To: design team
Subject: kick-off, ceiling-hung picking robot

Our packing-line group builds its own robot cells and keeps them running at customers' sites. It needs a ceiling-hung tripod robot with parallel kinematics, for fast picking and placing and for light pressing jobs. We plan to build 60 a year.

**Work.** The tool stays level and covers a cylinder 1,200 mm across and 100 mm high. The robot moves 5 kg, gripper included, at up to 10 m/s² anywhere in it, and 1 kg at 70 m/s² within the middle 900 mm, mostly in moves of 300 mm. On the centre line it presses down with 850 N. It returns to a point within 0.3 mm.

**Room.** Everything fits a bay 2,000 mm square. Conveyors and guards pass below, so no fixed structure hangs lower than 800 mm under the gantry's face. The tool face at its lowest working height is at most 1,500 mm under it. The gantry carries 85 kg.

**Interfaces.** The gantry is 80 x 80 mm slotted profile, laid to suit the robot, with slots 40 mm apart for M8 slot nuts. Our hoists use M20 eye bolts. Existing grippers have a 25 mm spigot and four M4 screws on a 48 mm circle, with 7 mm centring sleeves. A cabinet holds the controller and the 230 V drives. Each cell has 24 V, and air at 2 to 8 bar in 4 mm tube.

**Duty and safety.** The robots run 4,000 hours a year in dry, dusty halls. If power fails, the tool must not fall. If the tool hits something, the robot must give way before anything breaks, and stop itself.

**Service.** Technicians exchange worn moving parts in the cell with hand tools. Those parts should last a year.

## Design

## What the work asks of the drives

Two cases size the robot. Pressing with 850 N loads the drives steadily. Moving 1 kg at 70 m/s² loads them briefly but fast: a 300 mm move peaks at √(0.3 × 70) = 4.6 m/s. I therefore plan for slides that run at 5 m/s. The motors must stay on the frame, because each weighs 5.4 kg.

## Why the rails lean

| Layout | At the brief's limits | Result |
|---|---|---|
| Three turning arms of 350 mm | 850 / 3 × 0.35 = 99 N m an arm. That needs a gearbox, and 3 arc minutes of play are 0.3 mm at the elbow | The play uses up the whole repeatability |
| Slides on level, radial rails | Each slide follows the tool over 1,200 mm, from about 100 to 1,300 mm radius; that is 2,250 mm wide | Too wide for the bay |
| Slides on plumb columns | With upper joints at 600 mm radius, rods of 1,200 mm need a stroke of about 900 mm, and columns over 1,000 mm long. Joints further in make the rods too steep to hold the tool firmly sideways, and longer rods push the work below 1,500 mm | Hangs too low |
| Slides on rails sloping inward at 38° | Rods of 850 mm, stroke 725 mm | Chosen |

On the sloping rails the upper joints travel inward from 695 to 124 mm radius, so short rods reach the whole workspace. The three axes also meet at one apex block. With the frame they form an inverted pyramid that braces itself, 712 mm high.

Each slide carries a pair of parallel rods 108 mm apart. The three pairs keep the platform level.

## Frame

Three bars, 84 x 16 mm, meet in mitres over three 16 mm corner plates. Aluminium is needed: frame, brackets and apex come to about 25 kg, and steel would add 48 kg. Each corner has eight 9 mm holes for slot nuts, six of them on slots 40 mm apart, and an M20 thread. The bars are cut back to 68 mm diameter round that thread, so that an eye bolt seats on the plate.

## One axis, from motor to slide

A ball screw loses here. At 5 m/s a 40 mm lead means 7,500 rpm, and a 20 mm screw of this length whips at about 3,000. A toothed belt has no such limit.

- **Force needed:** on the centre line, at the top of the workspace, the platform drops 1.09 mm for each millimetre of slide travel. Pressing takes 850 / 3 × 1.09 = 309 N a slide.
- **Motor:** 5 N m on an 18-tooth pulley, 90 mm a turn, gives 2π × 5 / 0.09 = 349 N. The peak is twice that, 698 N. No reducer is needed, and 5 m/s is 3,333 rpm.
- **Belt:** 25 mm wide, 5 mm pitch, steel cords, tensioned to 800 N. A strand sees less than 800 + 698 = 1,498 N of the 2,500 N allowed.
- **Pulley bearings:** two 6004, each with at most about (1,498 + 800) / 2 = 1,150 N against a rating of 9.9 kN.
- **Guide:** two size 15 carriages on one rail. I estimate 3.1 kN on a carriage with 5 kg at the rim, against 14.7 kN.
- **Structure:** a 90 mm extruded profile, 832 mm long, between two end housings.

A backlash-free jaw coupling joins motor and pulley. The motor has a spring-applied brake and a multi-turn encoder, so no homing switch is needed. Rubber buffers, 8 mm proud, end the stroke.

## Joints that can let go

The rods swing up to 45° sideways. Rod-end bearings allow about 15°. I use ceramic balls, 15.875 mm, in open polyamide cups that wrap 176°. The cups of a pair face each other, and a spring near each end pulls them onto the balls: (63.8 − 54.5) × 19.7 N/mm = 183 N, of which I estimate that 140 N are left once the rods have bowed. This takes up play, and a blow across a rod lifts the cups off.

The rods are carbon tubes, 15 x 12 mm. Each buckles at π² × 135,000 × 1,467 / 850² = 2.7 kN. Pressing puts 850 / 6 / 0.856 = 165 N in each. I estimate 520 N with 5 kg at the rim, where a cup should hold 1 kN without friction. The joints' pieces are worked out for 680 N, which leaves a reserve.

## Air as the collision sensor

A regulator in a housing under one bar lowers the air to 2 bar. It passes a throttle and a pressure switch, then runs through conduit along one slide and rod to the six lower balls. A lifted cup leaks more than the throttle passes, so the pressure falls and the switch stops the robot. Motor cables end at fixed sockets; only the air tube moves.

## Materials and processes at 60 a year

Metal is cut, extruded or formed, and only small plastic and rubber pieces get moulds.

| Main pieces | Material | Process | What it asks of the shape |
|---|---|---|---|
| Frame bars, corner plates | Aluminium 6061-T6 | Routed or milled from ground plate | Flat, one thickness |
| Brackets, apex block | 6061-T6 | Milled, sloping faces on angle plates | Plane seats |
| Profiles | 6063-T6 | Extruded, sawn, rail seat milled | One section |
| End housings, slides, belt clamps | 6061-T6 | Extruded, then milled | Main outline constant along one axis |
| Coupling housings, connection blocks, platform | 6061-T6 | Milled | Open pockets |
| Pulleys | Stainless 303 | Turned, grooves milled | Grooves centred on the bearing seats |
| Ball bars, cup holders | 7075-T6 | Turned, milled | Round about one axis |
| Cups, caps, discs | PA6, ABS, TPU | Injection moulded | Thin, even walls |
| Buffers | NBR | Pressed in a mould | Parts through its pegs |
| Spring yokes | Spring steel 301 | Laser, formed, eyes reamed | One strip |
| Interface housing | 5052-H32 | Laser, bent | One blank a piece |

Bought parts include motors, couplings, rails, carriages, belts, bearings, balls, rod tubes, the air units and standard fasteners.

## Assembly and service

Each axis is built on the bench, with its belt threaded and tensioned. The three axes go on the apex block, then come brackets, corner plates and bars. The dowel holes that close the pyramid are 0.3 mm larger than their dowels, so it can be aligned first. The bracket screws are then tightened from above, through holes in bars and plates. Then the platform is laid on a fixture and the rods are hung pair by pair. The interface housing and the conduit come last.

A rod pair comes off when its two springs are unhooked; on the pair that carries the air tube, the tube is unplugged and drawn out first. Each robot comes with six spare rods, complete with yokes and bonded cups. One of them has the air tube's conduit on it, as the conduit's holders don't pass over a finished rod's ends. The belt has open ends, clamped in the slide, and the caps over the pulleys prise off.

## Against the brief

| Target | Verdict |
|---|---|
| 1,200 x 100 mm workspace | Met; the slides work between 38 and 715 mm of their 725 mm stroke |
| 2,000 mm bay | Met; 1,680 x 1,590 mm over the motors, and the conduit's loop hangs slightly beyond |
| Fixed structure within 800 mm | Met; 712 mm |
| Tool within 1,500 mm | Met; 937 + 397 = 1,334 mm |
| 85 kg | Not yet shown; about 74 kg by estimate, or 79 kg with the 5 kg load, is only 7% under. The pieces' masses are to be summed and the first robot weighed; my own aim of 66 kg is missed |
| 5 kg at 10 m/s² | To be tested |
| 1 kg at 70 m/s² | To be tested; I estimate at least 79 m/s² without the caps on force and speed that the belt's teeth and the stroke's ends need |
| 850 N on the centre line | Met; 309 of 349 N at the highest working place |
| 0.3 mm | To be tested |
| Gantry, hoist, gripper | Met; slot-nut holes 40 mm apart, M20 threads, and a 25 mm bore with four M4 threads in 7 mm recesses on a 48 mm circle |
| 230 V drives, 24 V | Met; the motors are for 230 V, the brakes and the pressure switch for 24 V |
| Air at 2 to 8 bar | Met above 2 bar; at 2 bar the regulator has no reserve, so the switch's setting is to be tested there |
| Tool held without power | To be tested; each motor has a brake |
| Gives way and stops | Missed for a blow along a rod, which doesn't lift the cups, and for one that lifts only an upper cup, which isn't sensed; met in principle for one that lifts a lower cup, to be tested. The drives must catch the first by the slide's lag, yield and stop; up to what speed that keeps the joints under 680 N is to be worked out and tested |
| Exchange in the cell | Met for rods and springs, and for cups as part of a spare rod: they are bonded on the bench, so a worn cup is exchanged with its rod; to be tested for belts and guides, which need the connection block off, and for ball bars, pulleys and couplings |
| One year's wear, in dust | To be tested; I estimate 0.1 to 0.3 mm in the yoke bushes. The lives of guides, bearings and belts over 4,000 hours are to be worked out from a work cycle's loads and speeds |
| 60 a year | Not yet shown; the processes are chosen for it, but the hours to machine and assemble 180 axes are to be worked out |

Weak spots, open where a change or a sum is named:

- The linkage is soft at the rim, about 5 Hz with 5 kg by estimate. At 10 m/s² that gives 10 / (2π × 5)² = 0.010 m, or 10 mm of sway, so it must be made stiffer, or the wait until the tool is within 0.3 mm worked out.
- The 850 N holds on the centre line only.
- By estimate, the belt's teeth don't bear the peak force at full speed. Stripped teeth part a slide from its brake, so the drives must cap the force as speed rises; whether 70 m/s² is still reached is to be worked out.
- Only the lower cups are sensed. The upper balls must get air too, which takes more moving tube. Its way to the other two slides, and a throttle setting that still shows one lifted cup among twelve, are to be worked out.
- The buffers don't stop a slide at full speed; software limits must act first. As these fail with the power, speed toward the ends must be capped to what brake and buffer can stop; the cap is to be worked out. It slows work at the rim, and perhaps also fast 300 mm moves that end at the edge of the middle 900 mm.
- The belt's outer run is open to dust. It needs a cover.

Still open, and not yet in the model that follows:

- Needed before release: air to the upper balls, the drives' answer to a blow, their caps on force and speed, a stiffer linkage or the wait for its sway, and the belt's cover.

design.py (build123d, millimetres) builds the pieces and their assembly, and ends with product, the parts list, where each made piece names the folder of its shop programs. Its other words: bodies: what moves as one, the first standing still; joins: how the copies of a body hold; joints: a tree, each at 0 in the pose drawn; stops: copies that meet at the end of a range; loops: pins that close a linkage; couples: gears, screws, belts and cables; springs: their two ends; cables: drawn only; order: each copy with the way it comes from, and how far; show: about six seconds of the product at work; stands: false if it is held, hung or bolted down; mounted: what a wall, door or bench holds; carries: the load of its use; yearly: how many are made in a year; spec: the ratings, loads, sizes and flows of such a product; drives: what moves each axis; tools: tool points with their payload. Part 1 of 3:

FILE: design.py
import math

from build123d import *


def sin(angle):
    return math.sin(math.radians(angle))


def cos(angle):
    return math.cos(math.radians(angle))


SIDES = (-1, 1)

# Metric screws: pitch, clearance hole, counterbore, head and key
PITCH = {3: 0.5, 4: 0.7, 5: 0.8, 6: 1, 8: 1.25, 20: 2.5}
CLEAR = {3: 3.4, 4: 4.5, 5: 5.5, 6: 6.6, 8: 9}
SINK = {3: 6.5, 4: 8, 5: 9.5, 6: 11, 8: 14}
HEAD = {3: 5.5, 4: 7, 5: 8.5, 6: 10, 8: 13}
KEY = {3: 2.5, 4: 3, 5: 4, 6: 5, 8: 6}
DRILL_POINT = 140
LEAD_IN = 0.5
DOWEL, DOWEL_DEPTH = 6, 10
TIGHT, SLIP, LOOSE = -0.03, 0.05, 0.3  # dowel holes; the loose ones let the closed pyramid be aligned before its screws are tightened from above

# The pyramid. A corner's x points outward from the middle, and its z = 0 is the ceiling face.
AZIMUTHS = (330, 90, 210)  # A1, A2, A3
SLOPE = 38
PULLEY_RADIUS, PULLEY_DROP = 792, 118
CENTRES, STROKE = 900, 725  # the workspace, 1,200 across and 297 to 397 under the highest place, takes 715 of the stroke

# Frame. A bar's x runs along it, and its y inward from the outer edge.
FRAME_WIDTH, FRAME_EDGE, FRAME_TIP = 1558, 466.6, 888.4
BAR_WIDTH, PLATE = 84, 16
ARM_END, ARM_WIDTH = 540, 96
MOUNT_HOLES = [(span / 2, y) for span, y in ((1487.5, 12.3), (1245.9, 51), (1145.9, 11), (1145.9, 51))]  # M8 slot nuts in 80 x 80 profile
MOUNT_M20, MOUNT_RELIEF = 746, 68  # a seated DIN 580 M20 eye bolt turns freely: its ring is 61 wide at the bars' top face
BAR_SCREWS, BAR_DOWELS, FRAME_SINK = [(555, 70), (600, 28), (648, 46), (665, 18)], [(555, 30), (632, 18)], 9
BRACKET_SCREWS = [(r, s * 34) for r in (800, 832) for s in SIDES]
BRACKET_DOWELS, BRACKET_THREAD = [(795, 0), (835, 0)], 15
BRACKET_SIDE, BRACKET_CROWN, BRACKET_LIP = 843, 853, 2.5

# Belt axis. Its x runs from the drive pulley down to the apex, its z points to the slide, and the motor is at -y.
WIDTH, BACK, DECK = 90, -38, 17
HOUSING_END, HOUSING_FACE, HOUSING_TOP, HOUSING_NOSE, CROWN_START = -36, 34, 29, 22, -4
PROFILE_LENGTH = CENTRES - 2 * HOUSING_FACE
BACK_SLOTS, SIDE_SLOT, SENSOR_SLOTS = 17, -19, (2, 11)
T_SLOT, SENSOR_SLOT = (5.5, 1.8, 10, 6), (3.4, 1.2, 5.2, 4.6)  # opening, lip, chamber, depth
CHANNEL_WIDTH, CHANNEL_FLOOR = 31, 5.5
PROFILE_VOIDS = [  # the first is the belt's way back; the second leaves a boss and a web under the rail
    [(-3, -35.5), (10, -35.5), (10, -30), (28.5, -30), (28.5, -25.5), (37, -25.5), (37, -11), (28.5, -11), (28.5, 3.5), (-3, 3.5)],
    [(-5, -35.5), (-5, 12), (-15, 12), (-15, 4), (-26, 4), (-26, -11), (-37, -11), (-37, -25.5), (-28.5, -25.5), (-28.5, -30), (-10, -30), (-10, -35.5)],
    [(-29, -2), (-29, 8.5), (-42.5, 8.5), (-42.5, -2)],
    [(30.5, -2), (38.5, -2), (38.5, 14.5), (30.5, 14.5)],
]
TIE_SCREWS, TIE_SINK, TIE_THREAD = [(-33, -30), (33, -30), (-34.5, 13)], 8, 16  # two at the back and one beside the rail, round the section's centroid
SPRING_PINS, SPRING_PIN, SPRING_PIN_LENGTH = [(s * 33, -6.5) for s in SIDES], 4.5, 16
SIDE_HOLES, SIDE_THREAD = [(a * 25, b * 21) for a in SIDES for b in SIDES], 10.5
TOP_SCREWS, TOP_DOWELS = [(s * 16, z) for s in SIDES for z in (-28, 0)], [(0, -24), (0, 13)]
TOP_GRIP, TOP_SPOT = 21, 5  # these screws stand plumb, under the corner plate
APEX_SCREWS, APEX_DOWELS = [(0, -24), (-25, 4), (25, 4)], [(s * 22, -24) for s in SIDES]
END_THREAD, END_GRIP = 11, 10.5
APEX_POCKET, APEX_POCKET_DEPTH = 48, 34
DISC, DISC_DEPTH, DISC_WALL = 50, 2.5, 1.3
SNAP_PLAY, BARB, BARB_CREST, SNAP_GROOVE, SNAP_CUTTER = 0.1, 0.5, 0.9, (0.7, 1.5), 10  # the groove's depth and height
BARB_X, BARB_LENGTH = 3, 12
WINDOW, WINDOW_FLOOR, WINDOW_RADIUS = (29, 35), 8, 4.5
CAP_Y, CAP_FROM, CAP_TO, CAP_WIDTH, CAP_FLOOR, CAP_RADIUS, CAP_WALL = 15, -30, 19, 28, 22.5, 3.5, 1.3
CAP_CROWN = [(-33, 26.5), (0, 32), (33, 32.5)]  # (x, z) along its arc
CAP_OPENING = (26, 20)
BUFFER, BUFFER_RADIUS, BUFFER_Y, BUFFER_SUNK, BUFFER_PROUD = (40, 10), 3, 20, 4, 8
BUFFER_X, BUFFER_Z = HOUSING_FACE - BUFFER_SUNK, HOUSING_TOP - BUFFER[1] / 2
BUFFER_PEGS, BUFFER_PEG, PEG_LENGTH, PEG_HEAD = [s * 7 for s in SIDES], 6.5, 7, 2
PEG_GROOVE = BUFFER_PEG + 2 * (BARB + SNAP_PLAY)

# Belt drive: 5M curvilinear teeth, 18 to the pulley, 90 mm a turn, in 6004 bearings with a DIN 472 circlip
# The steel-corded belt may pull 2,500 N. It is tensioned to 800 N (53 Hz on the open run, slide at the top), so that its strands stay between 120 and 1,480 N at the drive's peak.
BELT_Y, BELT_WIDTH, BELT_BACK, BELT_PITCH, TEETH = 12.5, 25, 1.5, 5, 18
PULLEY_TIP, TOOTH_WIDTH = 27.5, BELT_WIDTH + 1
GROOVE, GROOVE_DEPTH, TOOTH_ROUND = 3.2, 2.1, 0.5  # the round 5M groove of ISO 13050
BEARING_BORE, BEARING_OUTSIDE, BEARING_WIDTH = 20, 42, 12
FLANGE_RING, FLANGE_WIDTH = 33, 1.5
SEAT_FROM = TOOTH_WIDTH / 2 + FLANGE_WIDTH
SEAT_TO = SEAT_FROM + BEARING_WIDTH
PULLEY_SEAT, PULLEY_NECK, PULLEY_TAIL, PULLEY_BORE = 20.01, 19.6, 47.5, 16  # the seats are k5
SHOULDER_BORE, CIRCLIP, CIRCLIP_GROOVE = 37, 1.75, (44.5, 1.85)

# Guide: a size 15 profile rail, 15 x 16.2, 24 high with its carriages (each C 14.7 kN, C0 19.5 kN, roll 190 N m, 5 m/s); slide and belt clamps
RAIL_Y, RAIL_WIDTH, RAIL_BASE, RAIL_TOP, RAIL_FROM, RAIL_LENGTH = -20.5, 15, 15, 31.2, 35, 845
RAIL_HOLES, RAIL_PITCH, RAIL_SINK, RAIL_BOSS = 14, 60, (7.5, 5.9), 11
RAIL_SCREWS = [RAIL_FROM + RAIL_LENGTH / 2 + (k - (RAIL_HOLES - 1) / 2) * RAIL_PITCH for k in range(RAIL_HOLES)]
RAIL_SEAT = (RAIL_Y - RAIL_WIDTH / 2 - 0.5, RAIL_Y + RAIL_WIDTH / 2)  # milled; the rail lies against the second shoulder
CARRIAGE_X, CARRIAGE_LENGTH, CARRIAGE_BODY, CARRIAGE_WIDTH, CARRIAGE_BOTTOM, CARRIAGE_TOP = (-34, 24.5), 58.2, 39.6, 34, 19.1, 39
CARRIAGE_HOLES, CARRIAGE_THREAD, CARRIAGE_SINK = [(a * 13, b * 13) for a in SIDES for b in SIDES], 5.5, 4.5
DRIVE_BAY, IDLER_BAY, BAY_FLOOR, BAY_WIDTH, BAY_RADIUS = 5.5, 21, 18.5, CARRIAGE_WIDTH + 3, 3  # the carriages run so far into the end housings
SLIDE_SINKS = [(c + x, RAIL_Y + y) for c in CARRIAGE_X for x, y in CARRIAGE_HOLES]
SLIDE_BACK, SLIDE_NOSE, SLIDE_WIDTH, SLIDE_TOP, SKIRT, SKIRT_EDGE, SLIDE_SEAM = 58, 76, 97, 47, 2.5, 16.5, 31
SLIDE_HOME = HOUSING_FACE + BUFFER_PROUD + SLIDE_BACK
SLIDE_FRONT = PROFILE_LENGTH - 2 * BUFFER_PROUD - STROKE - SLIDE_BACK  # the face under the nose that meets the lower buffer
CHEEK_FROM, CHEEK_BOTTOM, LEDGE_BOTTOM = BELT_Y + CHANNEL_WIDTH / 2, 18, 32  # the cheek strikes the buffers
RELIEF_RADIUS, DOG_BONE, DOG_BONE_AT = 5.5, 6, (SLIDE_FRONT + 1, 42.8)  # it clears the idler housing's corner while the buffer gives
LUG_X, LUG_HALF, LUG_WIDTH = -15, 13, 15
BLOCK_SCREWS = [(x, s * 24.5) for x in (-31, -15, 32, 50) for s in SIDES]
SLEEVES, SLEEVE, SLEEVE_DEPTH = [BLOCK_SCREWS[1], BLOCK_SCREWS[6]], 9, 2
ANGLE_THREAD, FLAG_THREAD = 10.5, 6
ANGLE_X, ANGLE_SCREW_Z = -26, 38
ANGLE_SCREWS = [(ANGLE_X + s * 6, ANGLE_SCREW_Z) for s in SIDES]
FLAG_HOLES, SPARE_HOLES = [(x, 41) for x in (-4, 25, 46)], [(x, 26) for x in (-38, 48)]  # threads for accessories
TAKE_UP, CLAMP_LENGTH, CLAMP_WIDTH, CLAMP_BOTTOM, CLAMP_TOP = 5, 30, 29.4, 7, 38.8  # the slide's roof keeps a clamp from rolling on its screw
CLAMP_SLOT, CLAMP_PLATE, CLAMP_LIP, PRESSURE_PLATE, SLOT_PLAY = BELT_WIDTH + 1, 4, 2, 2, 2.3  # the play lets the belt's teeth pass over the plate's
CLAMP_GRUBS, GRUB_LENGTH, SLOT_END_PLAY = [(CLAMP_LENGTH / 2, s * 9) for s in SIDES], 16, 0.5
KEY_HOLES = [  # through the slide, over the grub screws of the fixed clamp and of the one that is drawn in
    (CLEAR[5], [(LUG_X - LUG_HALF - x, BELT_Y + y) for x, y in CLAMP_GRUBS]),
    (11, [(LUG_X + LUG_HALF + 1.5 * TAKE_UP + x, BELT_Y + y) for x, y in CLAMP_GRUBS]),
]
TENSION_Z, TENSION_GRIP = 25.5, 12
JACK_Z, JACK_THREAD = 34, 16  # a set screw bears on the slide, keeps the clamp square and locks the tension
BELT_IN = PULLEY_TIP / 2
PLATE_GROOVES = [(k + 0.5) * BELT_PITCH for k in range(CLAMP_LENGTH // BELT_PITCH)]

# Motor and coupling housing: pilot 95, M8 on a 130 circle, shaft 19 x 40
NECK, NECK_RADIUS, NECK_LENGTH = (70, 64), 5, 29
MOTOR_Y, MOTOR_FLANGE, FLANGE_RADIUS, FLANGE_BEVEL = -108, 112, 8, 6
HOUSING_LENGTH = -MOTOR_Y - WIDTH / 2
PILOT, PILOT_DEPTH, BELL, BELL_DEPTH, NECK_BORE, NECK_FLOOR = 95, 4, 88, 27, 46, 1
SPIGOT, SPIGOT_SIZE, SPIGOT_BORE, SPIGOT_ROOT = 7, SHOULDER_BORE - 0.03, 25, (DISC - 1, DISC_DEPTH - 0.3)
MOTOR_BOLTS, MOTOR_THREAD = [(a * 46, b * 46) for a in SIDES for b in SIDES], 15
MOTOR_BODY, MOTOR_PLATE, MOTOR_SEAM, MOTOR_CAP, MOTOR_LENGTH, MOTOR_CROWN = 110, 12, 136, 183, 216, 300
MOTOR_FLUTE, MOTOR_GROOVES, MOTOR_GROOVE_PITCH, DIMPLE_PITCH = 13, 4, 15, 15.5
MOTOR_NOTCH, MOTOR_NOTCH_AT = 6, 33
COVER_SCREWS, COVER_SINK, COVER_THREAD = [(47, 31), (-31, 47), (-47, -31), (31, -47)], 10, 12
POWER_SOCKET, ENCODER_SOCKET = (14, -162), (-29, -159)
SHAFT, SHAFT_LENGTH, COUPLING = 19, 40, 42

# Connection block and ball bars
BALL_X, BALL_Z, PAIR = 117, 120, 108
BLOCK_BACK, BLOCK_BASE, BLOCK_WIDTH, WEB, WEB_BLEND, BLOCK_TIP = -46, 9, 66, 36, 5, (15, -10)
BLOCK_POCKETS, BLOCK_POCKET_WIDTH, BLOCK_POCKET_RADIUS = [(-20, 72, 58), (50, 96, 88)], 25, 8.5  # from, to and floor
BALL, BALL_SEAT, BALL_PIN = 15.875, 6, 9  # 5/8 inch
BALL_BAR, BAR_FLAT, BAR_BARREL = 19, 7.5, 18  # a bar is bent most at its screw holes, so its cones run up to a barrel as long as the web is wide
BAR_KEY, BAR_KEY_HEIGHT, KEYWAY_DEPTH, KEY_PLAY = 11, 3, 2.5, 0.03  # a tongue along each bar lies in a keyway across its seat and keeps it square
BAR_PIN_END, BAR_SCREW, BAR_SINK, BAR_DOWEL, BAR_DOWEL_DEPTH, BAR_THREAD = 56, 12.5, 2, 4, 6, 10
AIR_WAY, AIR_PORT, PORT_ANGLE, PORT_FACE, PORT_SPOT, PORT_THREAD = 3, 21, 45, 7.6, 9, 5.5

# Rods. Their z runs from ball to ball, and a cup lies on +y.
ROD, TUBE, TUBE_BORE = 850, 15, 12  # it buckles at 2.7 kN
CUP_HEAD, CUP_SHANK, CUP_RELIEF, RELIEF_ROUND, RELIEF_RAMP = 23, 16, 7.5, 8, 30
HEAD_BLEND = 4  # the rod's pull passes from the head's thin shell into the shank here
# A cup wraps 176 degrees. At 45 degrees of swing, with the air on and without any friction, it stays on to 1 kN in its rod; 5 kg at its limit of 10 m/s2 ask 520 N on the workspace's rim.
CUP_RIM = 0.3  # a blow across the rod, or a swing beyond the stud's room, still lifts it off
CUP, CUP_SEAT, CUP_STEM = 18, 15.92, 2.5  # a polyamide shell, keyed by its stem and bonded under a master ball; a worn one is punched out by that stem
CUP_END, BOND = 68, 0.1
COLLAR, COLLAR_FROM, COLLAR_TO = 18, 26, 46
PIN_AT, PIN, PIN_PLAY, PIN_HEAD, PIN_END, CLIP_GROOVE = 60, 4, 0.03, (7, 3.5), 15.5, (3.2, 0.65)
YOKE_INSIDE, YOKE_SHEET, YOKE_BEND, YOKE_REACH = 18, 2, 8, 25  # a bow of hard strip: 210 MPa at rest, 390 with a cup lifted over its ball
YOKE_EYE, YOKE_TAPER, YOKE_WAIST = 11, 13, 5
BUSH, BUSH_LENGTH, BUSH_FLANGE, BUSH_OVERSIZE = 5.5, 4, (9.5, 0.75), 0.04  # a dry-running flanged bush in each reamed eye, at 6 MPa
BUSH_FACE = YOKE_INSIDE / 2 + YOKE_SHEET
PIN_SHOULDER = BUSH_FACE + BUSH_FLANGE[1] + 0.1
# The spring's lengths are those inside its hooks. It seats the cups with 140 N once the rods have bowed, and pulls 260 N with a cup lifted over its ball.
SPRING, SPRING_WIRE, SPRING_COILS, SPRING_FREE = 13, 2.5, 15, 54.5
HOOK_RADIUS = SPRING / 2 - SPRING_WIRE
HOOK_SEAT = YOKE_REACH - YOKE_SHEET - HOOK_RADIUS + math.sqrt(HOOK_RADIUS**2 - (YOKE_WAIST / 2) ** 2)  # from the pin: a hook goes round the waist and bears on its two inner edges
SPRING_LENGTH = round(PAIR - 2 * HOOK_SEAT, 1)

# Platform. Tool face: bore 25 H7, four M4 on a 48 circle with 7 H7 centring recesses.
PLATFORM_RADIUS, PLATFORM_PLATE, PLATFORM_ARM, PLATFORM_ROOT, PLATFORM_REACH = 70, 7, 56, 54, 79
PLATFORM_WAIST, PLATFORM_HUB, PLATFORM_HUB_HEIGHT, PLATFORM_POCKET, PLATFORM_POCKET_DEPTH, PLATFORM_POCKET_AT = 44, 62, 12, (20, 24, 5.5), 6.5, 47  # the ribs beside the pockets carry the arms' twist
TOOL_BORE, TOOL_CIRCLE, TOOL_RECESS = 25, 48, (7, 1.6)
TOOL_FACE, KEYWAY_TOP = -BAR_FLAT - PLATFORM_PLATE, KEYWAY_DEPTH - BAR_FLAT

# Interface housing, under the bar between A1 and A2, and the conduit
BOX_X, BOX_LENGTH, BOX_WIDTH, BOX_HEIGHT, BOX_SHEET, BOX_GAP = 228, 180, 96, 94, 2, 0.6
BOX_SCREWS = [(a * 45, b * 24) for a in SIDES for b in SIDES]
BOX_TAB, BOX_NUTS, CLINCH_HOLE = (24, 30), [(a * 75, b * 7) for a in SIDES for b in SIDES], 5.4
KNOB, KNOB_AT, KNOB_LENGTH = 20, (76, 28), 22
GAUGE, GAUGE_DEPTH, GAUGE_THREAD, GAUGE_AT = 27, 17, 7, (KNOB_AT[1], -73)
PANEL_PORTS, PANEL_THREAD = [(33, -22), (-27, -24), (-27, -50), (-20, -74)], 12  # air inlet, sensor socket, earth socket, spare
EARTH_SCREW, EARTH_LUG, LUG_REACH = (0, -24), 0.8, 18
REGULATOR_SCREWS, SWITCH_SCREWS = [(KNOB_AT[1] + s * 6, -52) for s in SIDES], [(0, z) for z in (-26, -46)]
CONDUIT, CONDUIT_BORE, CLIP_HEIGHT, CLIP_WIDTH, CLIP_X = 32, 24, 47, 24, -180
FIXED_RUN, SLIDE_RUN, SLIDE_RUN_END = (CLIP_X - 24, BOX_X - BOX_LENGTH / 2 - 8), 66, 28
ANGLE_SHEET, ANGLE_RADIUS, ANGLE_FOOT, ANGLE_TOP, ANGLE_REACH, CONDUIT_Y = 4, 4, 30, 93, 79, 67
ROD_CONDUIT, ROD_CONDUIT_BORE, ROD_RUN = 21.2, 15, (107, 641)
HOLDERS, HOLDER_LENGTH, HOLDER_WIDTH, HOLDER_OFFSET, HOLDER_RING, HOLDER_JAW, HOLDER_SLIT = (140, 610), 30, 20, 19.5, 27, 16, 1.5
HOLDER_SCREWS = [(11.5, s * 7) for s in SIDES]
AIR_TUBE = 4


# ---------------------------------------------------------------- places

AXIS_IN_CORNER = Pos(PULLEY_RADIUS, 0, -PULLEY_DROP) * Rot(0, 180 - SLOPE, 0)
ALONG_X, ALONG_Y = Rot(0, 90, 0), Rot(-90, 0, 0)


def in_corner(x, y, z):
    """A point of the belt axis, in its corner's coordinates."""
    return (AXIS_IN_CORNER * Pos(x, y, z)).position


def from_bar(x, y):
    """A point near a bar's end, in its corner's coordinates."""
    return x * cos(30) + (FRAME_EDGE - y) * sin(30), (FRAME_EDGE - y) * cos(30) - x * sin(30)


def to_bar(r, t):
    return r * cos(30) - t * sin(30), FRAME_EDGE - r * sin(30) - t * cos(30)


def both_arms(points):
    return [(r, s * t) for r, t in (from_bar(*p) for p in points) for s in SIDES]


def both_ends(points):
    return [(s * x, y) for x, y in points for s in SIDES]


DOWN_AXIS = in_corner(1, 0, 0) - in_corner(0, 0, 0)
PLUMB = Vector(sin(SLOPE), 0, cos(SLOPE))  # in a belt axis's coordinates
TIP_FLAT = (FRAME_TIP, (FRAME_WIDTH / 2 - FRAME_TIP * cos(30)) / sin(30))
TIP_EDGE = from_bar((FRAME_WIDTH - FRAME_EDGE * cos(30) * 2), 0)
UPPER_BALL = in_corner(SLIDE_HOME + BALL_X, 0, BALL_Z)
ROD_SLOPE = math.degrees(math.acos((UPPER_BALL.X - PLATFORM_RADIUS) / ROD))
PLATFORM_Z = UPPER_BALL.Z - ROD * sin(ROD_SLOPE)
BAR_ON_BLOCK = Pos(BALL_X, 0, BALL_Z) * Rot(0, SLOPE, 0)
TOP_HEADS = [in_corner(HOUSING_END, y, z) + (0, 0, TOP_GRIP) for y, z in TOP_SCREWS]


def port(s):
    """The spot face of an air port on a lower ball bar."""
    return Rot(0, -PORT_ANGLE, 0) * Pos(0, s * AIR_PORT, PORT_FACE)


# ---------------------------------------------------------------- features


def facing(normal, points):
    return Locations(*[Plane(p, z_dir=normal) for p in points])


def half_section(points):
    """The section of a round piece about z, from (radius, z) corners."""
    with BuildSketch(Plane.XZ) as section:
        Polygon(*points, align=None)
    return section.sketch


class Bore(BasePartObject):
    """A hole down from its location: (diameter, depth) for each step, a lead-in at the mouth, and the drill's point if it is blind."""

    def __init__(self, *steps, lead=0, point=False):
        corners, top = [(0, 0)], 0
        for d, depth in steps:
            corners += [(d / 2 + lead, 0), (d / 2, -lead)] if lead and not top else [(d / 2, -top)]
            corners.append((d / 2, -depth))
            top = depth
        corners.append((0, -top - point * d / 2 * cos(DRILL_POINT / 2) / sin(DRILL_POINT / 2)))
        with BuildPart(mode=Mode.PRIVATE) as hole:
            revolve(half_section(corners), Axis.Z)
        super().__init__(hole.part, mode=Mode.SUBTRACT)


def tapped(d, depth):
    """A blind thread, drilled three pitches deeper."""
    Bore((d, depth), (d - PITCH[d], depth + 3 * PITCH[d]), point=True)


def pilot(d):
    """The drill before a reamer."""
    return round(d) - 0.2


def reamed(d, depth):
    """A blind dowel hole, drilled 1 deeper."""
    Bore((d, depth + 0.5), (pilot(d), depth + 1.5), lead=LEAD_IN, point=True)


def counterbored(d, sink, depth):
    Bore((SINK[d], sink), (CLEAR[d], depth))


def turned(points):
    with BuildPart(mode=Mode.PRIVATE) as piece:
        revolve(half_section(points), Axis.Z)
    return piece.part


def sleeve(bore, outside, z0, z1):
    return turned([(bore / 2, z0), (outside / 2, z0), (outside / 2, z1), (bore / 2, z1)])


UP = (Align.CENTER, Align.CENTER, Align.MIN)
DOWN = (Align.CENTER, Align.CENTER, Align.MAX)


# ---------------------------------------------------------------- frame


def bar_outline():
    end = [to_bar(*TIP_EDGE), to_bar(*TIP_FLAT), to_bar(FRAME_TIP, 0), to_bar((FRAME_EDGE - BAR_WIDTH) / sin(30), 0)]
    with BuildSketch() as outline:
        Polygon(*end, *[(-x, y) for x, y in reversed(end)], align=None)
        with Locations(*both_ends([to_bar(MOUNT_M20, 0)])):
            Circle(MOUNT_RELIEF / 2, mode=Mode.SUBTRACT)
    return outline.sketch


BAR_BOX_HOLES = [(BOX_X + x, BAR_WIDTH / 2 + y) for x, y in (*BOX_SCREWS, EARTH_SCREW)]
BAR_CLIP_HOLE, BAR_CLIP_SINK = (CLIP_X, BAR_WIDTH / 2), 6
PLATE_ACCESS = [(head.X, head.Y) for head in TOP_HEADS]  # the screws of brackets and axes are reached through the finished frame
BAR_ACCESS = [(SINK[d], both_ends([to_bar(r, t) for r, t in screws if t > 0])) for d, screws in ((8, BRACKET_SCREWS), (6, PLATE_ACCESS))]


def make_frame_bar():
    with BuildPart() as bar:
        extrude(bar_outline(), amount=PLATE, dir=(0, 0, -1))
        for d, places in BAR_ACCESS:
            with Locations(*places):
                Bore((d, PLATE))
        with Locations(*both_ends(MOUNT_HOLES)):
            Bore((CLEAR[8], PLATE))
        with Locations(*both_ends(BAR_SCREWS)):
            counterbored(8, FRAME_SINK, PLATE)
        with Locations(*both_ends(BAR_DOWELS)):
            Bore((DOWEL + LOOSE, PLATE))
        with Locations(*BAR_BOX_HOLES):
            Bore((5, PLATE))
        with Locations(BAR_CLIP_HOLE):
            counterbored(5, BAR_CLIP_SINK, PLATE)
    return bar.part


def corner_outline():
    arm = [TIP_FLAT, TIP_EDGE, from_bar(ARM_END, 0), from_bar(ARM_END, ARM_WIDTH)]
    return arm + [(r, -t) for r, t in reversed(arm)]


def make_corner_plate():
    with BuildPart() as plate:
        with BuildSketch():
            Polygon(*corner_outline(), align=None)
        extrude(amount=-PLATE)
        with Locations(*both_arms(MOUNT_HOLES)):
            Bore((CLEAR[8], PLATE))
        with Locations(*both_arms(BAR_SCREWS)):
            Bore((8, PLATE))
        with Locations(*both_arms(BAR_DOWELS)):
            Bore((DOWEL + TIGHT, PLATE), lead=LEAD_IN)
        with Locations(*BRACKET_DOWELS):
            Bore((DOWEL + LOOSE, PLATE))
        with Locations(*BRACKET_SCREWS):
            counterbored(8, FRAME_SINK, PLATE)
        with Locations(*PLATE_ACCESS):
            Bore((SINK[6], PLATE))
        with Locations((MOUNT_M20, 0)):
            Bore((20, PLATE))
    return plate.part


BRACKET_FOOT, LIP_EDGE = in_corner(HOUSING_END, 0, HOUSING_NOSE), in_corner(HOUSING_END + BRACKET_LIP, 0, BACK)
BRACKET_INNER = LIP_EDGE.X - (-2 * PLATE - LIP_EDGE.Z) * sin(SLOPE) / cos(SLOPE)


def bracket_plan():
    with BuildSketch(Plane.XY.offset(-2 * PLATE)) as plan:
        with BuildLine():
            Polyline((BRACKET_SIDE, WIDTH / 2), (BRACKET_INNER, WIDTH / 2), (BRACKET_INNER, -WIDTH / 2), (BRACKET_SIDE, -WIDTH / 2))
            ThreePointArc((BRACKET_SIDE, -WIDTH / 2), (BRACKET_CROWN, 0), (BRACKET_SIDE, WIDTH / 2))
        make_face()
    return plan.sketch


def make_axis_bracket():
    with BuildPart() as bracket:
        extrude(bracket_plan(), amount=-BRACKET_FOOT.Z - 2 * PLATE, dir=(0, 0, -1))
        split(bisect_by=Plane(LIP_EDGE, z_dir=DOWN_AXIS), keep=Keep.BOTTOM)
        with Locations(AXIS_IN_CORNER * Pos(HOUSING_END, 0, BACK)):  # the screws draw the housing into this corner
            Box(2 * BRACKET_LIP, 2 * WIDTH, WIDTH, align=(Align.MIN, Align.CENTER, Align.MIN), mode=Mode.SUBTRACT)
        split(bisect_by=Plane(BRACKET_FOOT, z_dir=(sin(SLOPE), 0, -cos(SLOPE))), keep=Keep.BOTTOM)
        with Locations(*[(r, t, -2 * PLATE) for r, t in BRACKET_SCREWS]):
            tapped(8, BRACKET_THREAD)
        with Locations(*[(r, t, -2 * PLATE) for r, t in BRACKET_DOWELS]):
            reamed(DOWEL + TIGHT, DOWEL_DEPTH)
        with facing(DOWN_AXIS, [in_corner(HOUSING_END, y, z) for y, z in TOP_DOWELS]):
            Bore((DOWEL + LOOSE, DOWEL_DEPTH + 1), lead=LEAD_IN, point=True)
        for head in TOP_HEADS:
            with Locations((head.X, head.Y, -2 * PLATE)):
                counterbored(6, -2 * PLATE - head.Z, WIDTH)
    return bracket.part


APEX_X = CENTRES - HOUSING_END
APEX_TOP, APEX_BOTTOM = in_corner(APEX_X, WIDTH / 2, BACK), in_corner(APEX_X, WIDTH / 2, HOUSING_NOSE)


def apex_outline(corner):
    return [(corner.X * cos(a) - s * corner.Y * sin(a), corner.X * sin(a) + s * corner.Y * cos(a)) for a in (0, 120, 240) for s in SIDES]


def make_apex_block():
    with BuildPart() as apex:
        for corner in (APEX_BOTTOM, APEX_TOP):
            with BuildSketch(Plane.XY.offset(corner.Z)):
                Polygon(*apex_outline(corner), align=None)
        loft(ruled=True)
        with facing((0, 0, -1), [(0, 0, APEX_BOTTOM.Z)]):
            Bore((APEX_POCKET, APEX_POCKET_DEPTH))
        with PolarLocations(0, 3):
            with facing(-DOWN_AXIS, [in_corner(APEX_X, y, z) for y, z in APEX_DOWELS]):
                reamed(DOWEL + TIGHT, DOWEL_DEPTH)
            with facing(-DOWN_AXIS, [in_corner(APEX_X, y, z) for y, z in APEX_SCREWS]):
                Bore((CLEAR[6], END_GRIP), (SINK[6], 45))
    return apex.part


# ---------------------------------------------------------------- belt axis


def slot_outline(opening, lip, chamber, depth):
    half = [(opening / 2, 0), (opening / 2, lip), (chamber / 2, lip), (chamber / 2, depth)]
    return half + [(-a, b) for a, b in reversed(half)]


def profile_section(stock=0):
    """The rail's seat may be smaller by its machining stock."""
    with BuildSketch() as section:
        with Locations((0, (BACK + DECK) / 2)):
            RectangleRounded(WIDTH, DECK - BACK, 1.5)
        with Locations((BELT_Y, CHANNEL_FLOOR)):
            Rectangle(CHANNEL_WIDTH, DECK, align=(Align.CENTER, Align.MIN), mode=Mode.SUBTRACT)
        with Locations((sum(RAIL_SEAT) / 2, RAIL_BASE + stock)):
            Rectangle(RAIL_SEAT[1] - RAIL_SEAT[0] - 2 * stock, DECK, align=(Align.CENTER, Align.MIN), mode=Mode.SUBTRACT)
        with Locations(*[Pos(s * BACK_SLOTS, BACK) for s in SIDES], *[Pos(s * WIDTH / 2, SIDE_SLOT) * Rot(0, 0, s * 90) for s in SIDES]):
            Polygon(*slot_outline(*T_SLOT), align=None, mode=Mode.SUBTRACT)
        with Locations(*[Pos(WIDTH / 2, z) * Rot(0, 0, 90) for z in SENSOR_SLOTS]):
            Polygon(*slot_outline(*SENSOR_SLOT), align=None, mode=Mode.SUBTRACT)
        for corners in PROFILE_VOIDS:
            with BuildSketch(mode=Mode.SUBTRACT) as void:
                Polygon(*corners, align=None)
                fillet(void.vertices(), 1)
        with Locations(*TIE_SCREWS, *SPRING_PINS):
            Circle((5 - PITCH[5]) / 2, mode=Mode.SUBTRACT)
    return section.sketch


def make_profile():
    with BuildPart() as profile:
        extrude(Plane.YZ * profile_section(), amount=PROFILE_LENGTH, dir=(1, 0, 0))
        for x, way in ((0, -1), (PROFILE_LENGTH, 1)):
            with facing((way, 0, 0), [(x, y, z) for y, z in TIE_SCREWS]):
                Bore((5, TIE_THREAD))
            with facing((way, 0, 0), [(x, y, z) for y, z in SPRING_PINS]):
                Bore((SPRING_PIN, SPRING_PIN_LENGTH / 2 + 1), lead=LEAD_IN)
        with Locations(*[(x - HOUSING_FACE, RAIL_Y, RAIL_BASE) for x in RAIL_SCREWS]):
            Bore((4, RAIL_BOSS))
    return profile.part


def housing_section(stock=0):
    """Across the pulley's axis; the two end faces may stand out by their machining stock."""
    with BuildSketch() as section:
        with BuildLine():
            Polyline((HOUSING_END - stock, HOUSING_NOSE), (HOUSING_END - stock, BACK), (HOUSING_FACE + stock, BACK), (HOUSING_FACE + stock, HOUSING_TOP), (CROWN_START, HOUSING_TOP))
            TangentArc((CROWN_START, HOUSING_TOP), (HOUSING_END, HOUSING_NOSE), tangent=(-1, 0))
            if stock:
                Line((HOUSING_END, HOUSING_NOSE), (HOUSING_END - stock, HOUSING_NOSE))
        make_face()
    return section.sketch


SHOULDER_Y, CIRCLIP_Y = BELT_Y - SEAT_TO, BELT_Y + SEAT_TO
CAP_MIDDLE, CAP_LENGTH = (CAP_FROM + CAP_TO) / 2, CAP_TO - CAP_FROM


def barb_grooves():
    with BuildSketch(Plane.XY.offset(CAP_FLOOR)) as grooves, Locations((BARB_X, CAP_Y)):
        RectangleRounded(BARB_LENGTH + SNAP_CUTTER, CAP_WIDTH + 2 * SNAP_GROOVE[0], SNAP_CUTTER / 2 + 0.5)
    return grooves.sketch


def bay(depth, width, floor):
    """A recess in an end housing's top, open toward the rail."""
    with BuildSketch(Plane.XY.offset(floor)) as recess, Locations((HOUSING_FACE - depth, RAIL_Y)):
        RectangleRounded(depth + 10, width, BAY_RADIUS, align=(Align.MIN, Align.CENTER))
    return recess.sketch


DRIVE_BAYS = [(DRIVE_BAY, BAY_WIDTH, BAY_FLOOR)]
IDLER_BAYS = [(IDLER_BAY, BAY_WIDTH, BAY_FLOOR), (RAIL_FROM + RAIL_LENGTH + 1 - HOUSING_FACE - PROFILE_LENGTH, RAIL_WIDTH + 2, RAIL_BASE - 0.5)]  # the second takes the rail's end


def buffer_seat():
    """Open to the top; its floor backs the whole buffer."""
    with BuildSketch(Plane.YZ.offset(BUFFER_X)) as seat, Locations((BUFFER_Y, HOUSING_TOP)):
        RectangleRounded(BUFFER[0], 2 * BUFFER[1], BUFFER_RADIUS)
    return seat.sketch


def end_housing(dowels, fit, bays):
    with BuildPart() as housing:
        extrude(Plane.XZ * housing_section(), amount=WIDTH / 2, both=True)
        with facing((0, 1, 0), [(0, WIDTH / 2, 0)]):
            Bore((DISC, DISC_DEPTH), (BEARING_OUTSIDE, WIDTH / 2 - SHOULDER_Y), (SHOULDER_BORE, WIDTH))
        for s, mouth in ((1, BEARING_OUTSIDE), (-1, SHOULDER_BORE)):
            with facing((0, s, 0), [(0, s * (WIDTH / 2 - DISC_DEPTH), 0)]):
                Bore((mouth, 1), lead=LEAD_IN)
        with facing((0, 1, 0), [(0, CIRCLIP_Y + CIRCLIP_GROOVE[1], 0)]):
            Bore(CIRCLIP_GROOVE)
        for s in SIDES:
            with facing((0, s, 0), [(0, s * WIDTH / 2, 0)]):
                Bore((DISC, DISC_DEPTH), lead=LEAD_IN)
            with facing((0, s, 0), [(0, s * (WIDTH / 2 - DISC_DEPTH + SNAP_GROOVE[1]), 0)]):
                Bore((DISC + 2 * SNAP_GROOVE[0], SNAP_GROOVE[1]))
            with facing((0, s, 0), [(x, s * WIDTH / 2, z) for x, z in SIDE_HOLES]):
                tapped(5, SIDE_THREAD)
        with BuildSketch(Plane.YZ.offset(WINDOW_FLOOR)), Locations((BELT_Y, 0)):
            RectangleRounded(*WINDOW, WINDOW_RADIUS)
        extrude(amount=HOUSING_FACE, mode=Mode.SUBTRACT)
        with BuildSketch(Plane.XY.offset(CAP_FLOOR)), Locations((CAP_MIDDLE, CAP_Y)):
            RectangleRounded(CAP_LENGTH, CAP_WIDTH, CAP_RADIUS)
        extrude(amount=HOUSING_TOP, mode=Mode.SUBTRACT)
        extrude(barb_grooves(), amount=SNAP_GROOVE[1], mode=Mode.SUBTRACT)
        with BuildSketch(Plane.XY.offset(CAP_FLOOR)), Locations((0, CAP_Y)):
            RectangleRounded(*CAP_OPENING, CAP_RADIUS)
        extrude(amount=BELT_IN - CAP_FLOOR, mode=Mode.SUBTRACT)
        for sizes in bays:
            extrude(bay(*sizes), amount=HOUSING_TOP, mode=Mode.SUBTRACT)
        extrude(buffer_seat(), amount=BUFFER_SUNK, mode=Mode.SUBTRACT)
        with facing((1, 0, 0), [(BUFFER_X, BUFFER_Y + y, BUFFER_Z) for y in BUFFER_PEGS]):
            Bore((BUFFER_PEG, PEG_LENGTH - PEG_HEAD), (PEG_GROOVE, PEG_LENGTH), (BUFFER_PEG, PEG_LENGTH + 0.5), lead=LEAD_IN, point=True)
        with facing((1, 0, 0), [(HOUSING_FACE, y, z) for y, z in SPRING_PINS]):
            Bore((SPRING_PIN, SPRING_PIN_LENGTH / 2), lead=LEAD_IN, point=True)
        with facing((-1, 0, 0), [(HOUSING_END, y, z) for y, z in TIE_SCREWS]):
            counterbored(5, TIE_SINK, HOUSING_FACE - HOUSING_END)
        with facing((-1, 0, 0), [(HOUSING_END, y, z) for y, z in dowels]):
            reamed(DOWEL + fit, DOWEL_DEPTH)
    return housing.part


def make_drive_housing():
    with BuildPart() as housing:
        add(end_housing(TOP_DOWELS, TIGHT, DRIVE_BAYS))
        with facing(-PLUMB, [Vector(HOUSING_END, y, z) + TOP_SPOT * PLUMB for y, z in TOP_SCREWS]):
            Cylinder(CLEAR[6] / 2, 2 * TOP_SPOT, align=UP, mode=Mode.SUBTRACT)
            tapped(6, END_THREAD)
    return housing.part


def make_idler_housing():
    with BuildPart() as housing:
        add(end_housing(APEX_DOWELS, SLIP, IDLER_BAYS))
        with facing((-1, 0, 0), [(HOUSING_END, y, z) for y, z in APEX_SCREWS]):
            tapped(6, END_THREAD)
        mirror(about=Plane.YZ, mode=Mode.REPLACE)
    return housing.part


def cap_dome(inset):
    """What lies under the cap's crown, or under its inner face."""
    with BuildSketch(Plane.XZ) as dome:
        with BuildLine():
            crown = ThreePointArc(*[(x, z - CAP_FLOOR - inset) for x, z in CAP_CROWN])
            Polyline(crown @ 1, (CAP_CROWN[2][0], -1), (CAP_CROWN[0][0], -1), crown @ 0)
        make_face()
    return dome.sketch


def under_tail():
    """Where the housing stands under the cap's tail; the cap's side walls end at the corners of the recess."""
    with BuildPart(mode=Mode.PRIVATE) as room:
        with BuildSketch(), Locations((CAP_TO - CAP_RADIUS + LEAD_IN, 0)):
            Rectangle(CAP_WIDTH, 2 * CAP_WIDTH, align=(Align.MIN, Align.CENTER))
        extrude(amount=HOUSING_TOP - CAP_FLOOR, taper=3)
    return room.part


def make_cover_cap():
    """Its tail lies on the housing, up to the buffer. Its two barbs have a steep ramp behind, so that a blade prises it off for a change of belt."""
    length, width, grip = BUFFER_X - CAP_FROM - 2 * SNAP_PLAY, CAP_WIDTH - 2 * SNAP_PLAY, 2.5
    middle = ((CAP_FROM + BUFFER_X) / 2, 0)
    with BuildPart() as cap:
        with BuildSketch(), Locations(middle):
            RectangleRounded(length, width, CAP_RADIUS)
        extrude(amount=grip)
        extrude(cap.faces().sort_by(Axis.Z)[-1], amount=12, taper=5)
        extrude(cap_dome(0), amount=CAP_WIDTH, both=True, mode=Mode.INTERSECT)
        fillet(cap.faces().sort_by(SortBy.AREA).filter_by(GeomType.CYLINDER)[-1].edges(), 1)
        add(under_tail(), mode=Mode.SUBTRACT)
        with BuildSketch(Plane.YZ.offset(BARB_X)):
            barb = [(width / 2, 0), (width / 2 + BARB, BARB_CREST), (width / 2, SNAP_GROOVE[1])]
            Polygon(*barb, *[(-y, z) for y, z in reversed(barb)], align=None)
        extrude(amount=BARB_LENGTH / 2, both=True)
        with BuildPart(mode=Mode.SUBTRACT) as hollow:
            with BuildSketch(), Locations(middle):
                RectangleRounded(length - 2 * CAP_WALL, width - 2 * CAP_WALL, CAP_RADIUS - 1)
            extrude(amount=12, taper=4)
            extrude(cap_dome(CAP_WALL), amount=CAP_WIDTH, both=True, mode=Mode.INTERSECT)
            fillet(hollow.faces().sort_by(SortBy.AREA).filter_by(GeomType.CYLINDER)[-1].edges(), 0.5)
    return cap.part


def make_sealing_disc():
    """A dust cap with a bead round its rim."""
    r = DISC / 2 - SNAP_PLAY
    with BuildPart() as disc:
        revolve(half_section([(0, 0), (r, 0), (r, SNAP_GROOVE[1] - DISC_DEPTH), (r + BARB, BARB_CREST - DISC_DEPTH), (r, -DISC_DEPTH), (r - 1.2, -DISC_DEPTH), (r - 1.3, -DISC_WALL), (0, -DISC_WALL)]), Axis.Z)
    return disc.part


def make_buffer():
    """A pad of 90 Shore A, plugged into its housing by two barbed pegs; x = 0 is its back."""
    r, neck = BUFFER_PEG / 2, PEG_LENGTH - PEG_HEAD
    with BuildPart() as buffer:
        with BuildSketch(Plane.YZ):
            RectangleRounded(*BUFFER, BUFFER_RADIUS)
        extrude(amount=BUFFER_SUNK + BUFFER_PROUD)
        fillet(buffer.faces().sort_by(Axis.X)[-1].edges(), 0.5)
        with facing((-1, 0, 0), [(0, y, 0) for y in BUFFER_PEGS]):
            add(turned([(0, 0), (r, 0), (r, neck), (r + BARB, neck), (r - BARB, PEG_LENGTH), (0, PEG_LENGTH)]))
    return buffer.part


def pulley_outline():
    """(radius, z) from the tail to the other end."""
    neck, seat = PULLEY_NECK / 2, PULLEY_SEAT / 2
    return [(neck - LEAD_IN, -PULLEY_TAIL), (neck, LEAD_IN - PULLEY_TAIL), (neck, -SEAT_TO - 1), (seat, -SEAT_TO), (seat, -TOOTH_WIDTH / 2), (BELT_IN, -TOOTH_WIDTH / 2),
            (BELT_IN, TOOTH_WIDTH / 2), (seat, TOOTH_WIDTH / 2), (seat, SEAT_TO - LEAD_IN), (seat - LEAD_IN, SEAT_TO)]


def pulley_section():
    """Round grooves between rounded tips."""
    with BuildSketch() as section:
        Circle(BELT_IN)
        with PolarLocations(BELT_IN - GROOVE_DEPTH + GROOVE / 2, TEETH):
            Circle(GROOVE / 2, mode=Mode.SUBTRACT)
        fillet(section.vertices(), TOOTH_ROUND)
    return section.sketch


def make_pulley():
    """Its tips are turned with its bearing seats, and its grooves are cut on those seats"""
    bore = PULLEY_BORE / 2
    with BuildPart() as pulley:
        extrude(pulley_section(), amount=PULLEY_TAIL, both=True)
        outline = [(r + 1 if r == BELT_IN else r, z) for r, z in pulley_outline()]
        revolve(half_section(outline + [(bore + LEAD_IN, SEAT_TO), (bore, SEAT_TO - LEAD_IN), (bore, LEAD_IN - PULLEY_TAIL), (bore + LEAD_IN, -PULLEY_TAIL)]), Axis.Z, mode=Mode.INTERSECT)
    return pulley.part


FLANGE_BORE, FLANGE_HUB, FLANGE_DISC = 20.1, 26, 1


def make_flange_ring():
    with BuildPart() as ring:
        with BuildSketch():
            Circle(FLANGE_RING / 2)
        extrude(amount=FLANGE_DISC)
        Cylinder(FLANGE_HUB / 2, FLANGE_WIDTH, align=UP)
        Hole(FLANGE_BORE / 2)
    return ring.part


CARRIAGE_SEAT = (RAIL_Y - CARRIAGE_WIDTH / 2, BELT_Y - LUG_WIDTH / 2)  # milled; both carriages' reference sides lie against the first wall, the slide's datum shoulder


def slide_section(stock=0):
    """Across the slide's travel: skirt, shoulder, carriage seat, lug, cheek and skirt. Its top, shoulder and seat may stand out by their machining stock."""
    outer, inner, (ledge, lug), roof = SLIDE_WIDTH / 2, SLIDE_WIDTH / 2 - SKIRT, CARRIAGE_SEAT, CARRIAGE_TOP
    with BuildSketch() as section:
        Polygon((-outer, SKIRT_EDGE), (-inner, SKIRT_EDGE), (-inner, LEDGE_BOTTOM), (ledge - LEAD_IN, LEDGE_BOTTOM), (ledge + stock, LEDGE_BOTTOM + LEAD_IN + stock), (ledge + stock, roof - stock),
                (lug, roof - stock), (lug, CHEEK_BOTTOM), (lug + LUG_WIDTH, CHEEK_BOTTOM), (lug + LUG_WIDTH, roof), (CHEEK_FROM, roof), (CHEEK_FROM, CHEEK_BOTTOM),
                (inner, CHEEK_BOTTOM), (inner, SKIRT_EDGE), (outer, SKIRT_EDGE), (outer, SLIDE_TOP), (-outer, SLIDE_TOP), align=None)
        fillet(section.vertices().group_by(Axis.Y)[-1], 4)
        with Locations(*[(s * outer, SLIDE_SEAM) for s in SIDES]):
            Circle(0.6, mode=Mode.SUBTRACT)
        if stock:
            with Locations((0, SLIDE_TOP)):
                Rectangle(SLIDE_WIDTH - 8, 2 * stock)
    return section.sketch


def clamp_pockets():
    """They leave the lug between them."""
    with BuildSketch() as pockets, Locations(*[(LUG_X + s * (LUG_HALF + SLIDE_WIDTH / 2), BELT_Y) for s in SIDES]):
        RectangleRounded(SLIDE_WIDTH, CLAMP_WIDTH, RELIEF_RADIUS)
    return pockets.sketch


def nose_relief():
    """The nose passes over the idler housing"""
    with BuildSketch() as relief, Locations((SLIDE_FRONT, SLIDE_WIDTH / 2 - SKIRT)):
        RectangleRounded(50, 26, RELIEF_RADIUS, align=(Align.MIN, Align.MAX))
    return relief.sketch


def make_slide():
    with BuildPart() as slide:
        extrude(Plane.YZ.offset(-SLIDE_BACK) * slide_section(), amount=SLIDE_BACK + SLIDE_NOSE, dir=(1, 0, 0))
        extrude(clamp_pockets(), amount=CARRIAGE_TOP, mode=Mode.SUBTRACT)
        extrude(nose_relief(), amount=CARRIAGE_TOP, mode=Mode.SUBTRACT)
        with facing((0, 0, -1), [DOG_BONE_AT]):
            Bore((DOG_BONE, CARRIAGE_TOP))
        with Locations(*[(x, y, SLIDE_TOP) for x, y in SLIDE_SINKS]):
            counterbored(4, CARRIAGE_SINK, SLIDE_TOP - CARRIAGE_TOP)
        for d, places in [(5, BLOCK_SCREWS), *KEY_HOLES]:
            with Locations(*[(x, y, SLIDE_TOP) for x, y in places]):
                Bore((d, SLIDE_TOP - CARRIAGE_TOP))
        with Locations(*[(x, y, SLIDE_TOP) for x, y in SLEEVES]):
            Bore((SLEEVE, SLEEVE_DEPTH))
        with facing((1, 0, 0), [(LUG_X + LUG_HALF, BELT_Y, TENSION_Z)]):
            Bore((5, 2 * LUG_HALF))
        with facing((0, 1, 0), [(x, SLIDE_WIDTH / 2, z) for x, z in ANGLE_SCREWS]):
            tapped(4, ANGLE_THREAD)
        with facing((0, 1, 0), [(x, SLIDE_WIDTH / 2, z) for x, z in SPARE_HOLES]):
            tapped(4, FLAG_THREAD)
        with facing((0, -1, 0), [(x, -SLIDE_WIDTH / 2, z) for x, z in FLAG_HOLES]):
            tapped(4, FLAG_THREAD)
    return slide.part


SLOT_FLOOR, BELT_OUT = BELT_IN - CLAMP_PLATE, BELT_IN + BELT_BACK
SLOT_ROOF = BELT_OUT + PRESSURE_PLATE + SLOT_PLAY


def clamp_section():
    with BuildSketch() as section:
        with Locations((0, (CLAMP_BOTTOM + CLAMP_TOP) / 2)):
            RectangleRounded(CLAMP_WIDTH, CLAMP_TOP - CLAMP_BOTTOM, 1)
        with Locations((0, (SLOT_FLOOR + SLOT_ROOF) / 2)):
            RectangleRounded(CLAMP_SLOT, SLOT_ROOF - SLOT_FLOOR, 0.4, mode=Mode.SUBTRACT)
    return section.sketch

def make_belt_clamp():
    with BuildPart() as clamp:
        extrude(Plane.YZ * clamp_section(), amount=CLAMP_LENGTH, dir=(1, 0, 0))
        with facing((1, 0, 0), [(CLAMP_LENGTH, 0, TENSION_Z)]):
            counterbored(5, CLAMP_LENGTH - TENSION_GRIP, CLAMP_LENGTH)
        with facing((1, 0, 0), [(CLAMP_LENGTH, 0, JACK_Z)]):
            Bore((CLEAR[5], CLAMP_LENGTH - JACK_THREAD), (5, CLAMP_LENGTH))
        with Locations(*[(x, y, CLAMP_TOP) for x, y in CLAMP_GRUBS]):
            Bore((5, CLAMP_TOP - SLOT_ROOF))
    return clamp.part


def plate_section():
    """Its grooves take six belt teeth, and its two lips hook over the clamp's floor."""
    with BuildSketch() as section:
        with Locations((CLAMP_LENGTH / 2, 0)):
            Rectangle(CLAMP_LENGTH + 2 * CLAMP_LIP, CLAMP_PLATE + CLAMP_LIP, align=(Align.CENTER, Align.MAX))
        with Locations((0, -CLAMP_PLATE)):
            Rectangle(CLAMP_LENGTH + SLOT_END_PLAY, CLAMP_LIP, align=(Align.MIN, Align.MAX), mode=Mode.SUBTRACT)
        with Locations(*[(x, GROOVE - GROOVE_DEPTH) for x in PLATE_GROOVES]):
            SlotOverall(2 * GROOVE, GROOVE, rotation=90, mode=Mode.SUBTRACT)
        fillet(section.vertices().group_by(Axis.Y)[-1], 0.4)
    return section.sketch


def make_clamp_plate():
    with BuildPart() as plate:
        extrude(Plane.XZ * plate_section(), amount=BELT_WIDTH / 2, both=True)
    return plate.part


def pressure_outline():
    with BuildSketch() as outline:
        RectangleRounded(CLAMP_LENGTH, BELT_WIDTH, 2, align=(Align.MIN, Align.CENTER))
    return outline.sketch


def make_pressure_plate():
    """The grub screws press it on the belt's back"""
    with BuildPart() as plate:
        extrude(pressure_outline(), amount=PRESSURE_PLATE)
    return plate.part


def make_coupling_housing():
    """z = 0 is the motor's face."""
    flange = HOUSING_LENGTH - NECK_LENGTH
    with BuildPart() as housing:
        with BuildSketch():
            RectangleRounded(MOTOR_FLANGE, MOTOR_FLANGE, FLANGE_RADIUS)
        extrude(amount=flange)
        chamfer(housing.faces().sort_by(Axis.Z)[-1].edges(), FLANGE_BEVEL)
        with BuildSketch():
            RectangleRounded(*NECK, NECK_RADIUS)
        extrude(amount=HOUSING_LENGTH)
        Cylinder(SPIGOT_ROOT[0] / 2, HOUSING_LENGTH + SPIGOT_ROOT[1], align=UP)
        Cylinder(SPIGOT_SIZE / 2, HOUSING_LENGTH + SPIGOT, align=UP)
        chamfer(housing.edges().group_by(Axis.Z)[-1], LEAD_IN)
        with facing((0, 0, -1), [(0, 0, 0)]):
            Bore((PILOT, PILOT_DEPTH), (BELL, BELL_DEPTH), (NECK_BORE, HOUSING_LENGTH - NECK_FLOOR), (SPIGOT_BORE, HOUSING_LENGTH + SPIGOT), lead=LEAD_IN)
        with facing((0, 0, -1), [(x, y, 0) for x, y in MOTOR_BOLTS]):
            tapped(8, MOTOR_THREAD)
        with facing((0, 0, -1), [(x, y, 0) for x, y in SIDE_HOLES]):
            Bore((CLEAR[5], HOUSING_LENGTH))
    return housing.part


# ---------------------------------------------------------------- linkage


def block_outline():
    """(x, z) of the web. Its tip is level and its front is plumb when the robot hangs."""
    front, back = [(BAR_ON_BLOCK * Pos(x, 0, KEYWAY_TOP)).position for x in BLOCK_TIP]
    toe = front.X - (front.Z - SLIDE_TOP) * sin(SLOPE) / cos(SLOPE)
    return [(BLOCK_BACK, SLIDE_TOP), (toe, SLIDE_TOP), (front.X, front.Z), (back.X, back.Z), (BLOCK_BACK, SLIDE_TOP + BLOCK_BASE)]


def block_section():
    """Foot and web, seen along the axis."""
    with BuildSketch(Plane.YZ) as section:
        with Locations((0, SLIDE_TOP)):
            Rectangle(BLOCK_WIDTH, BLOCK_BASE, align=(Align.CENTER, Align.MIN))
            Rectangle(WEB, BALL_Z, align=(Align.CENTER, Align.MIN))
        fillet(section.vertices().sort_by_distance((0, SLIDE_TOP + BLOCK_BASE, 0))[:2], WEB_BLEND)
    return section.sketch


def block_pocket(start, end, floor):
    with BuildSketch(Plane.XY.offset(floor)) as pocket, Locations(((start + end) / 2, 0)):
        RectangleRounded(end - start, BLOCK_POCKET_WIDTH, BLOCK_POCKET_RADIUS)
    return pocket.sketch


def keyway(length):
    """In a ball bar's coordinates."""
    with BuildSketch(Plane.XY.offset(-BAR_FLAT)) as slot:
        RectangleRounded(BAR_KEY, length + 2 * BAR_KEY, 4)
    return slot.sketch


def make_connection_block():
    with BuildPart() as block:
        with BuildSketch(Plane.XZ):
            Polygon(*block_outline(), align=None)
        extrude(amount=BLOCK_WIDTH, both=True)
        extrude(block_section(), amount=2 * BALL_X, both=True, mode=Mode.INTERSECT)
        for sizes in BLOCK_POCKETS:
            extrude(block_pocket(*sizes), amount=BALL_Z, mode=Mode.SUBTRACT)
        extrude(BAR_ON_BLOCK * keyway(WEB), amount=BAR_FLAT, mode=Mode.SUBTRACT)
        with Locations(*[(x, y, SLIDE_TOP + BLOCK_BASE + WEB_BLEND) for x, y in BLOCK_SCREWS]):
            Bore((SINK[5], WEB_BLEND))
        with facing((0, 0, -1), [(x, y, SLIDE_TOP) for x, y in BLOCK_SCREWS]):
            Bore((CLEAR[5], BLOCK_BASE))
        with facing((0, 0, -1), [(x, y, SLIDE_TOP) for x, y in SLEEVES]):
            Bore((SLEEVE, SLEEVE_DEPTH))
        with Locations(*[BAR_ON_BLOCK * Pos(0, s * BAR_SCREW, -BAR_FLAT) for s in SIDES]):
            tapped(4, BAR_THREAD)
        with Locations(BAR_ON_BLOCK * Pos(0, 0, -BAR_FLAT)):
            reamed(BAR_DOWEL + TIGHT, BAR_DOWEL_DEPTH)
    return block.part


def ball_bar_outline():
    """(radius, y) from the middle to one end. The cone runs into the pin without a step, and the ball bottoms on the pin's end. The rods swing freely to 50 degrees; the workspace takes 45."""
    pin = (BALL_PIN - BOND) / 2
    return [(BALL_BAR / 2, 0), (BALL_BAR / 2, BAR_BARREL), (pin, PAIR / 2 - BALL_SEAT), (pin, BAR_PIN_END - LEAD_IN), (pin - LEAD_IN, BAR_PIN_END)]


def make_ball_bar():
    half = ball_bar_outline()[1:]
    with BuildPart() as bar:
        with BuildSketch():
            Polygon(*half, (0, BAR_PIN_END), (0, -BAR_PIN_END), *[(r, -y) for r, y in reversed(half)], align=None)
        revolve(axis=Axis.Y)
        split(bisect_by=Plane.XY.offset(-BAR_FLAT))
        with Locations(*[(s * (BAR_KEY - KEY_PLAY + BALL_BAR) / 2, 0, BAR_KEY_HEIGHT - BAR_FLAT) for s in SIDES]):
            Box(BALL_BAR, PAIR, BALL_BAR, align=DOWN, mode=Mode.SUBTRACT)
        with Locations(*[(0, s * BAR_SCREW, BALL_BAR / 2) for s in SIDES]):
            counterbored(4, BAR_SINK, BALL_BAR)
        with facing((0, 0, -1), [(0, 0, -BAR_FLAT)]):
            reamed(BAR_DOWEL + SLIP, BAR_DOWEL_DEPTH)
    return bar.part


def make_air_ball_bar():
    with BuildPart() as bar:
        add(make_ball_bar())
        for s in SIDES:
            with facing((0, s, 0), [(0, s * BAR_PIN_END, 0)]):
                Bore((AIR_WAY, BAR_PIN_END - AIR_PORT), point=True)
            with Locations(port(s)):
                Cylinder(PORT_SPOT / 2, BALL_BAR / 2, align=UP, mode=Mode.SUBTRACT)
                tapped(5, PORT_THREAD)
    return bar.part


CUP_FLAT = 8.7  # for the gate's scar


def make_cup():
    with BuildPart() as cup:
        Sphere((CUP - BOND) / 2)
        Cylinder((CUP_STEM - BOND) / 2, CUP_HEAD / 2 - 0.3, align=UP)
        Sphere(CUP_SEAT / 2, mode=Mode.SUBTRACT)
        split(bisect_by=Plane.XY.offset(CUP_RIM))
        split(bisect_by=Plane.YZ.offset(CUP_FLAT), keep=Keep.BOTTOM)
    return cup.part


def holder_outline():
    """(radius, z) from the spigot's end to the shank."""
    spigot = (TUBE_BORE - BOND) / 2
    return [(spigot - LEAD_IN, CUP_END), (spigot, CUP_END - LEAD_IN), (spigot, COLLAR_FROM), (CUP_SHANK / 2, COLLAR_FROM)]


def holder_relief():
    """Level with the cup's rim, then a ramp that clears the stud and over which the ball leaves."""
    corner = CUP_RELIEF + RELIEF_ROUND * sin(RELIEF_RAMP / 2) / cos(RELIEF_RAMP / 2)
    y, z = CUP_RIM - CUP_HEAD * sin(RELIEF_RAMP), corner + CUP_HEAD * cos(RELIEF_RAMP)
    with BuildSketch(Plane.YZ) as relief:
        Polygon((CUP_RIM, -CUP_HEAD), (CUP_RIM, corner), (y, z), (-CUP_HEAD, z), (-CUP_HEAD, -CUP_HEAD), align=None)
        fillet(relief.vertices().sort_by_distance((CUP_RIM, corner, 0))[0], RELIEF_ROUND)
    return relief.sketch


def make_cup_holder():
    """Its spigot is bonded in the tube, and the yoke's pin goes through both and clocks the cup."""
    with BuildPart() as holder:
        with BuildSketch(Plane.XZ.rotated((0, 0, -90))) as section:
            Polygon((CUP_SHANK / 2, 0), *reversed(holder_outline()), (0, CUP_END), (0, 0), align=None)
            Circle(CUP_HEAD / 2)
            split(bisect_by=Plane.YZ)
            fillet(section.vertices().sort_by_distance((CUP_SHANK / 2, CUP_HEAD / 2, 0))[0], HEAD_BLEND)
        revolve(axis=Axis.Z)
        extrude(holder_relief(), amount=CUP_HEAD, both=True, mode=Mode.SUBTRACT)
        Sphere(CUP / 2, rotation=(0, 0, -90), mode=Mode.SUBTRACT)
        with facing((0, 1, 0), [(0, CUP_HEAD / 2, 0)]):
            Bore((CUP_STEM, CUP_HEAD / 2))
        with facing((1, 0, 0), [(0, 0, PIN_AT)]):
            Hole(PIN / 2)
    return holder.part
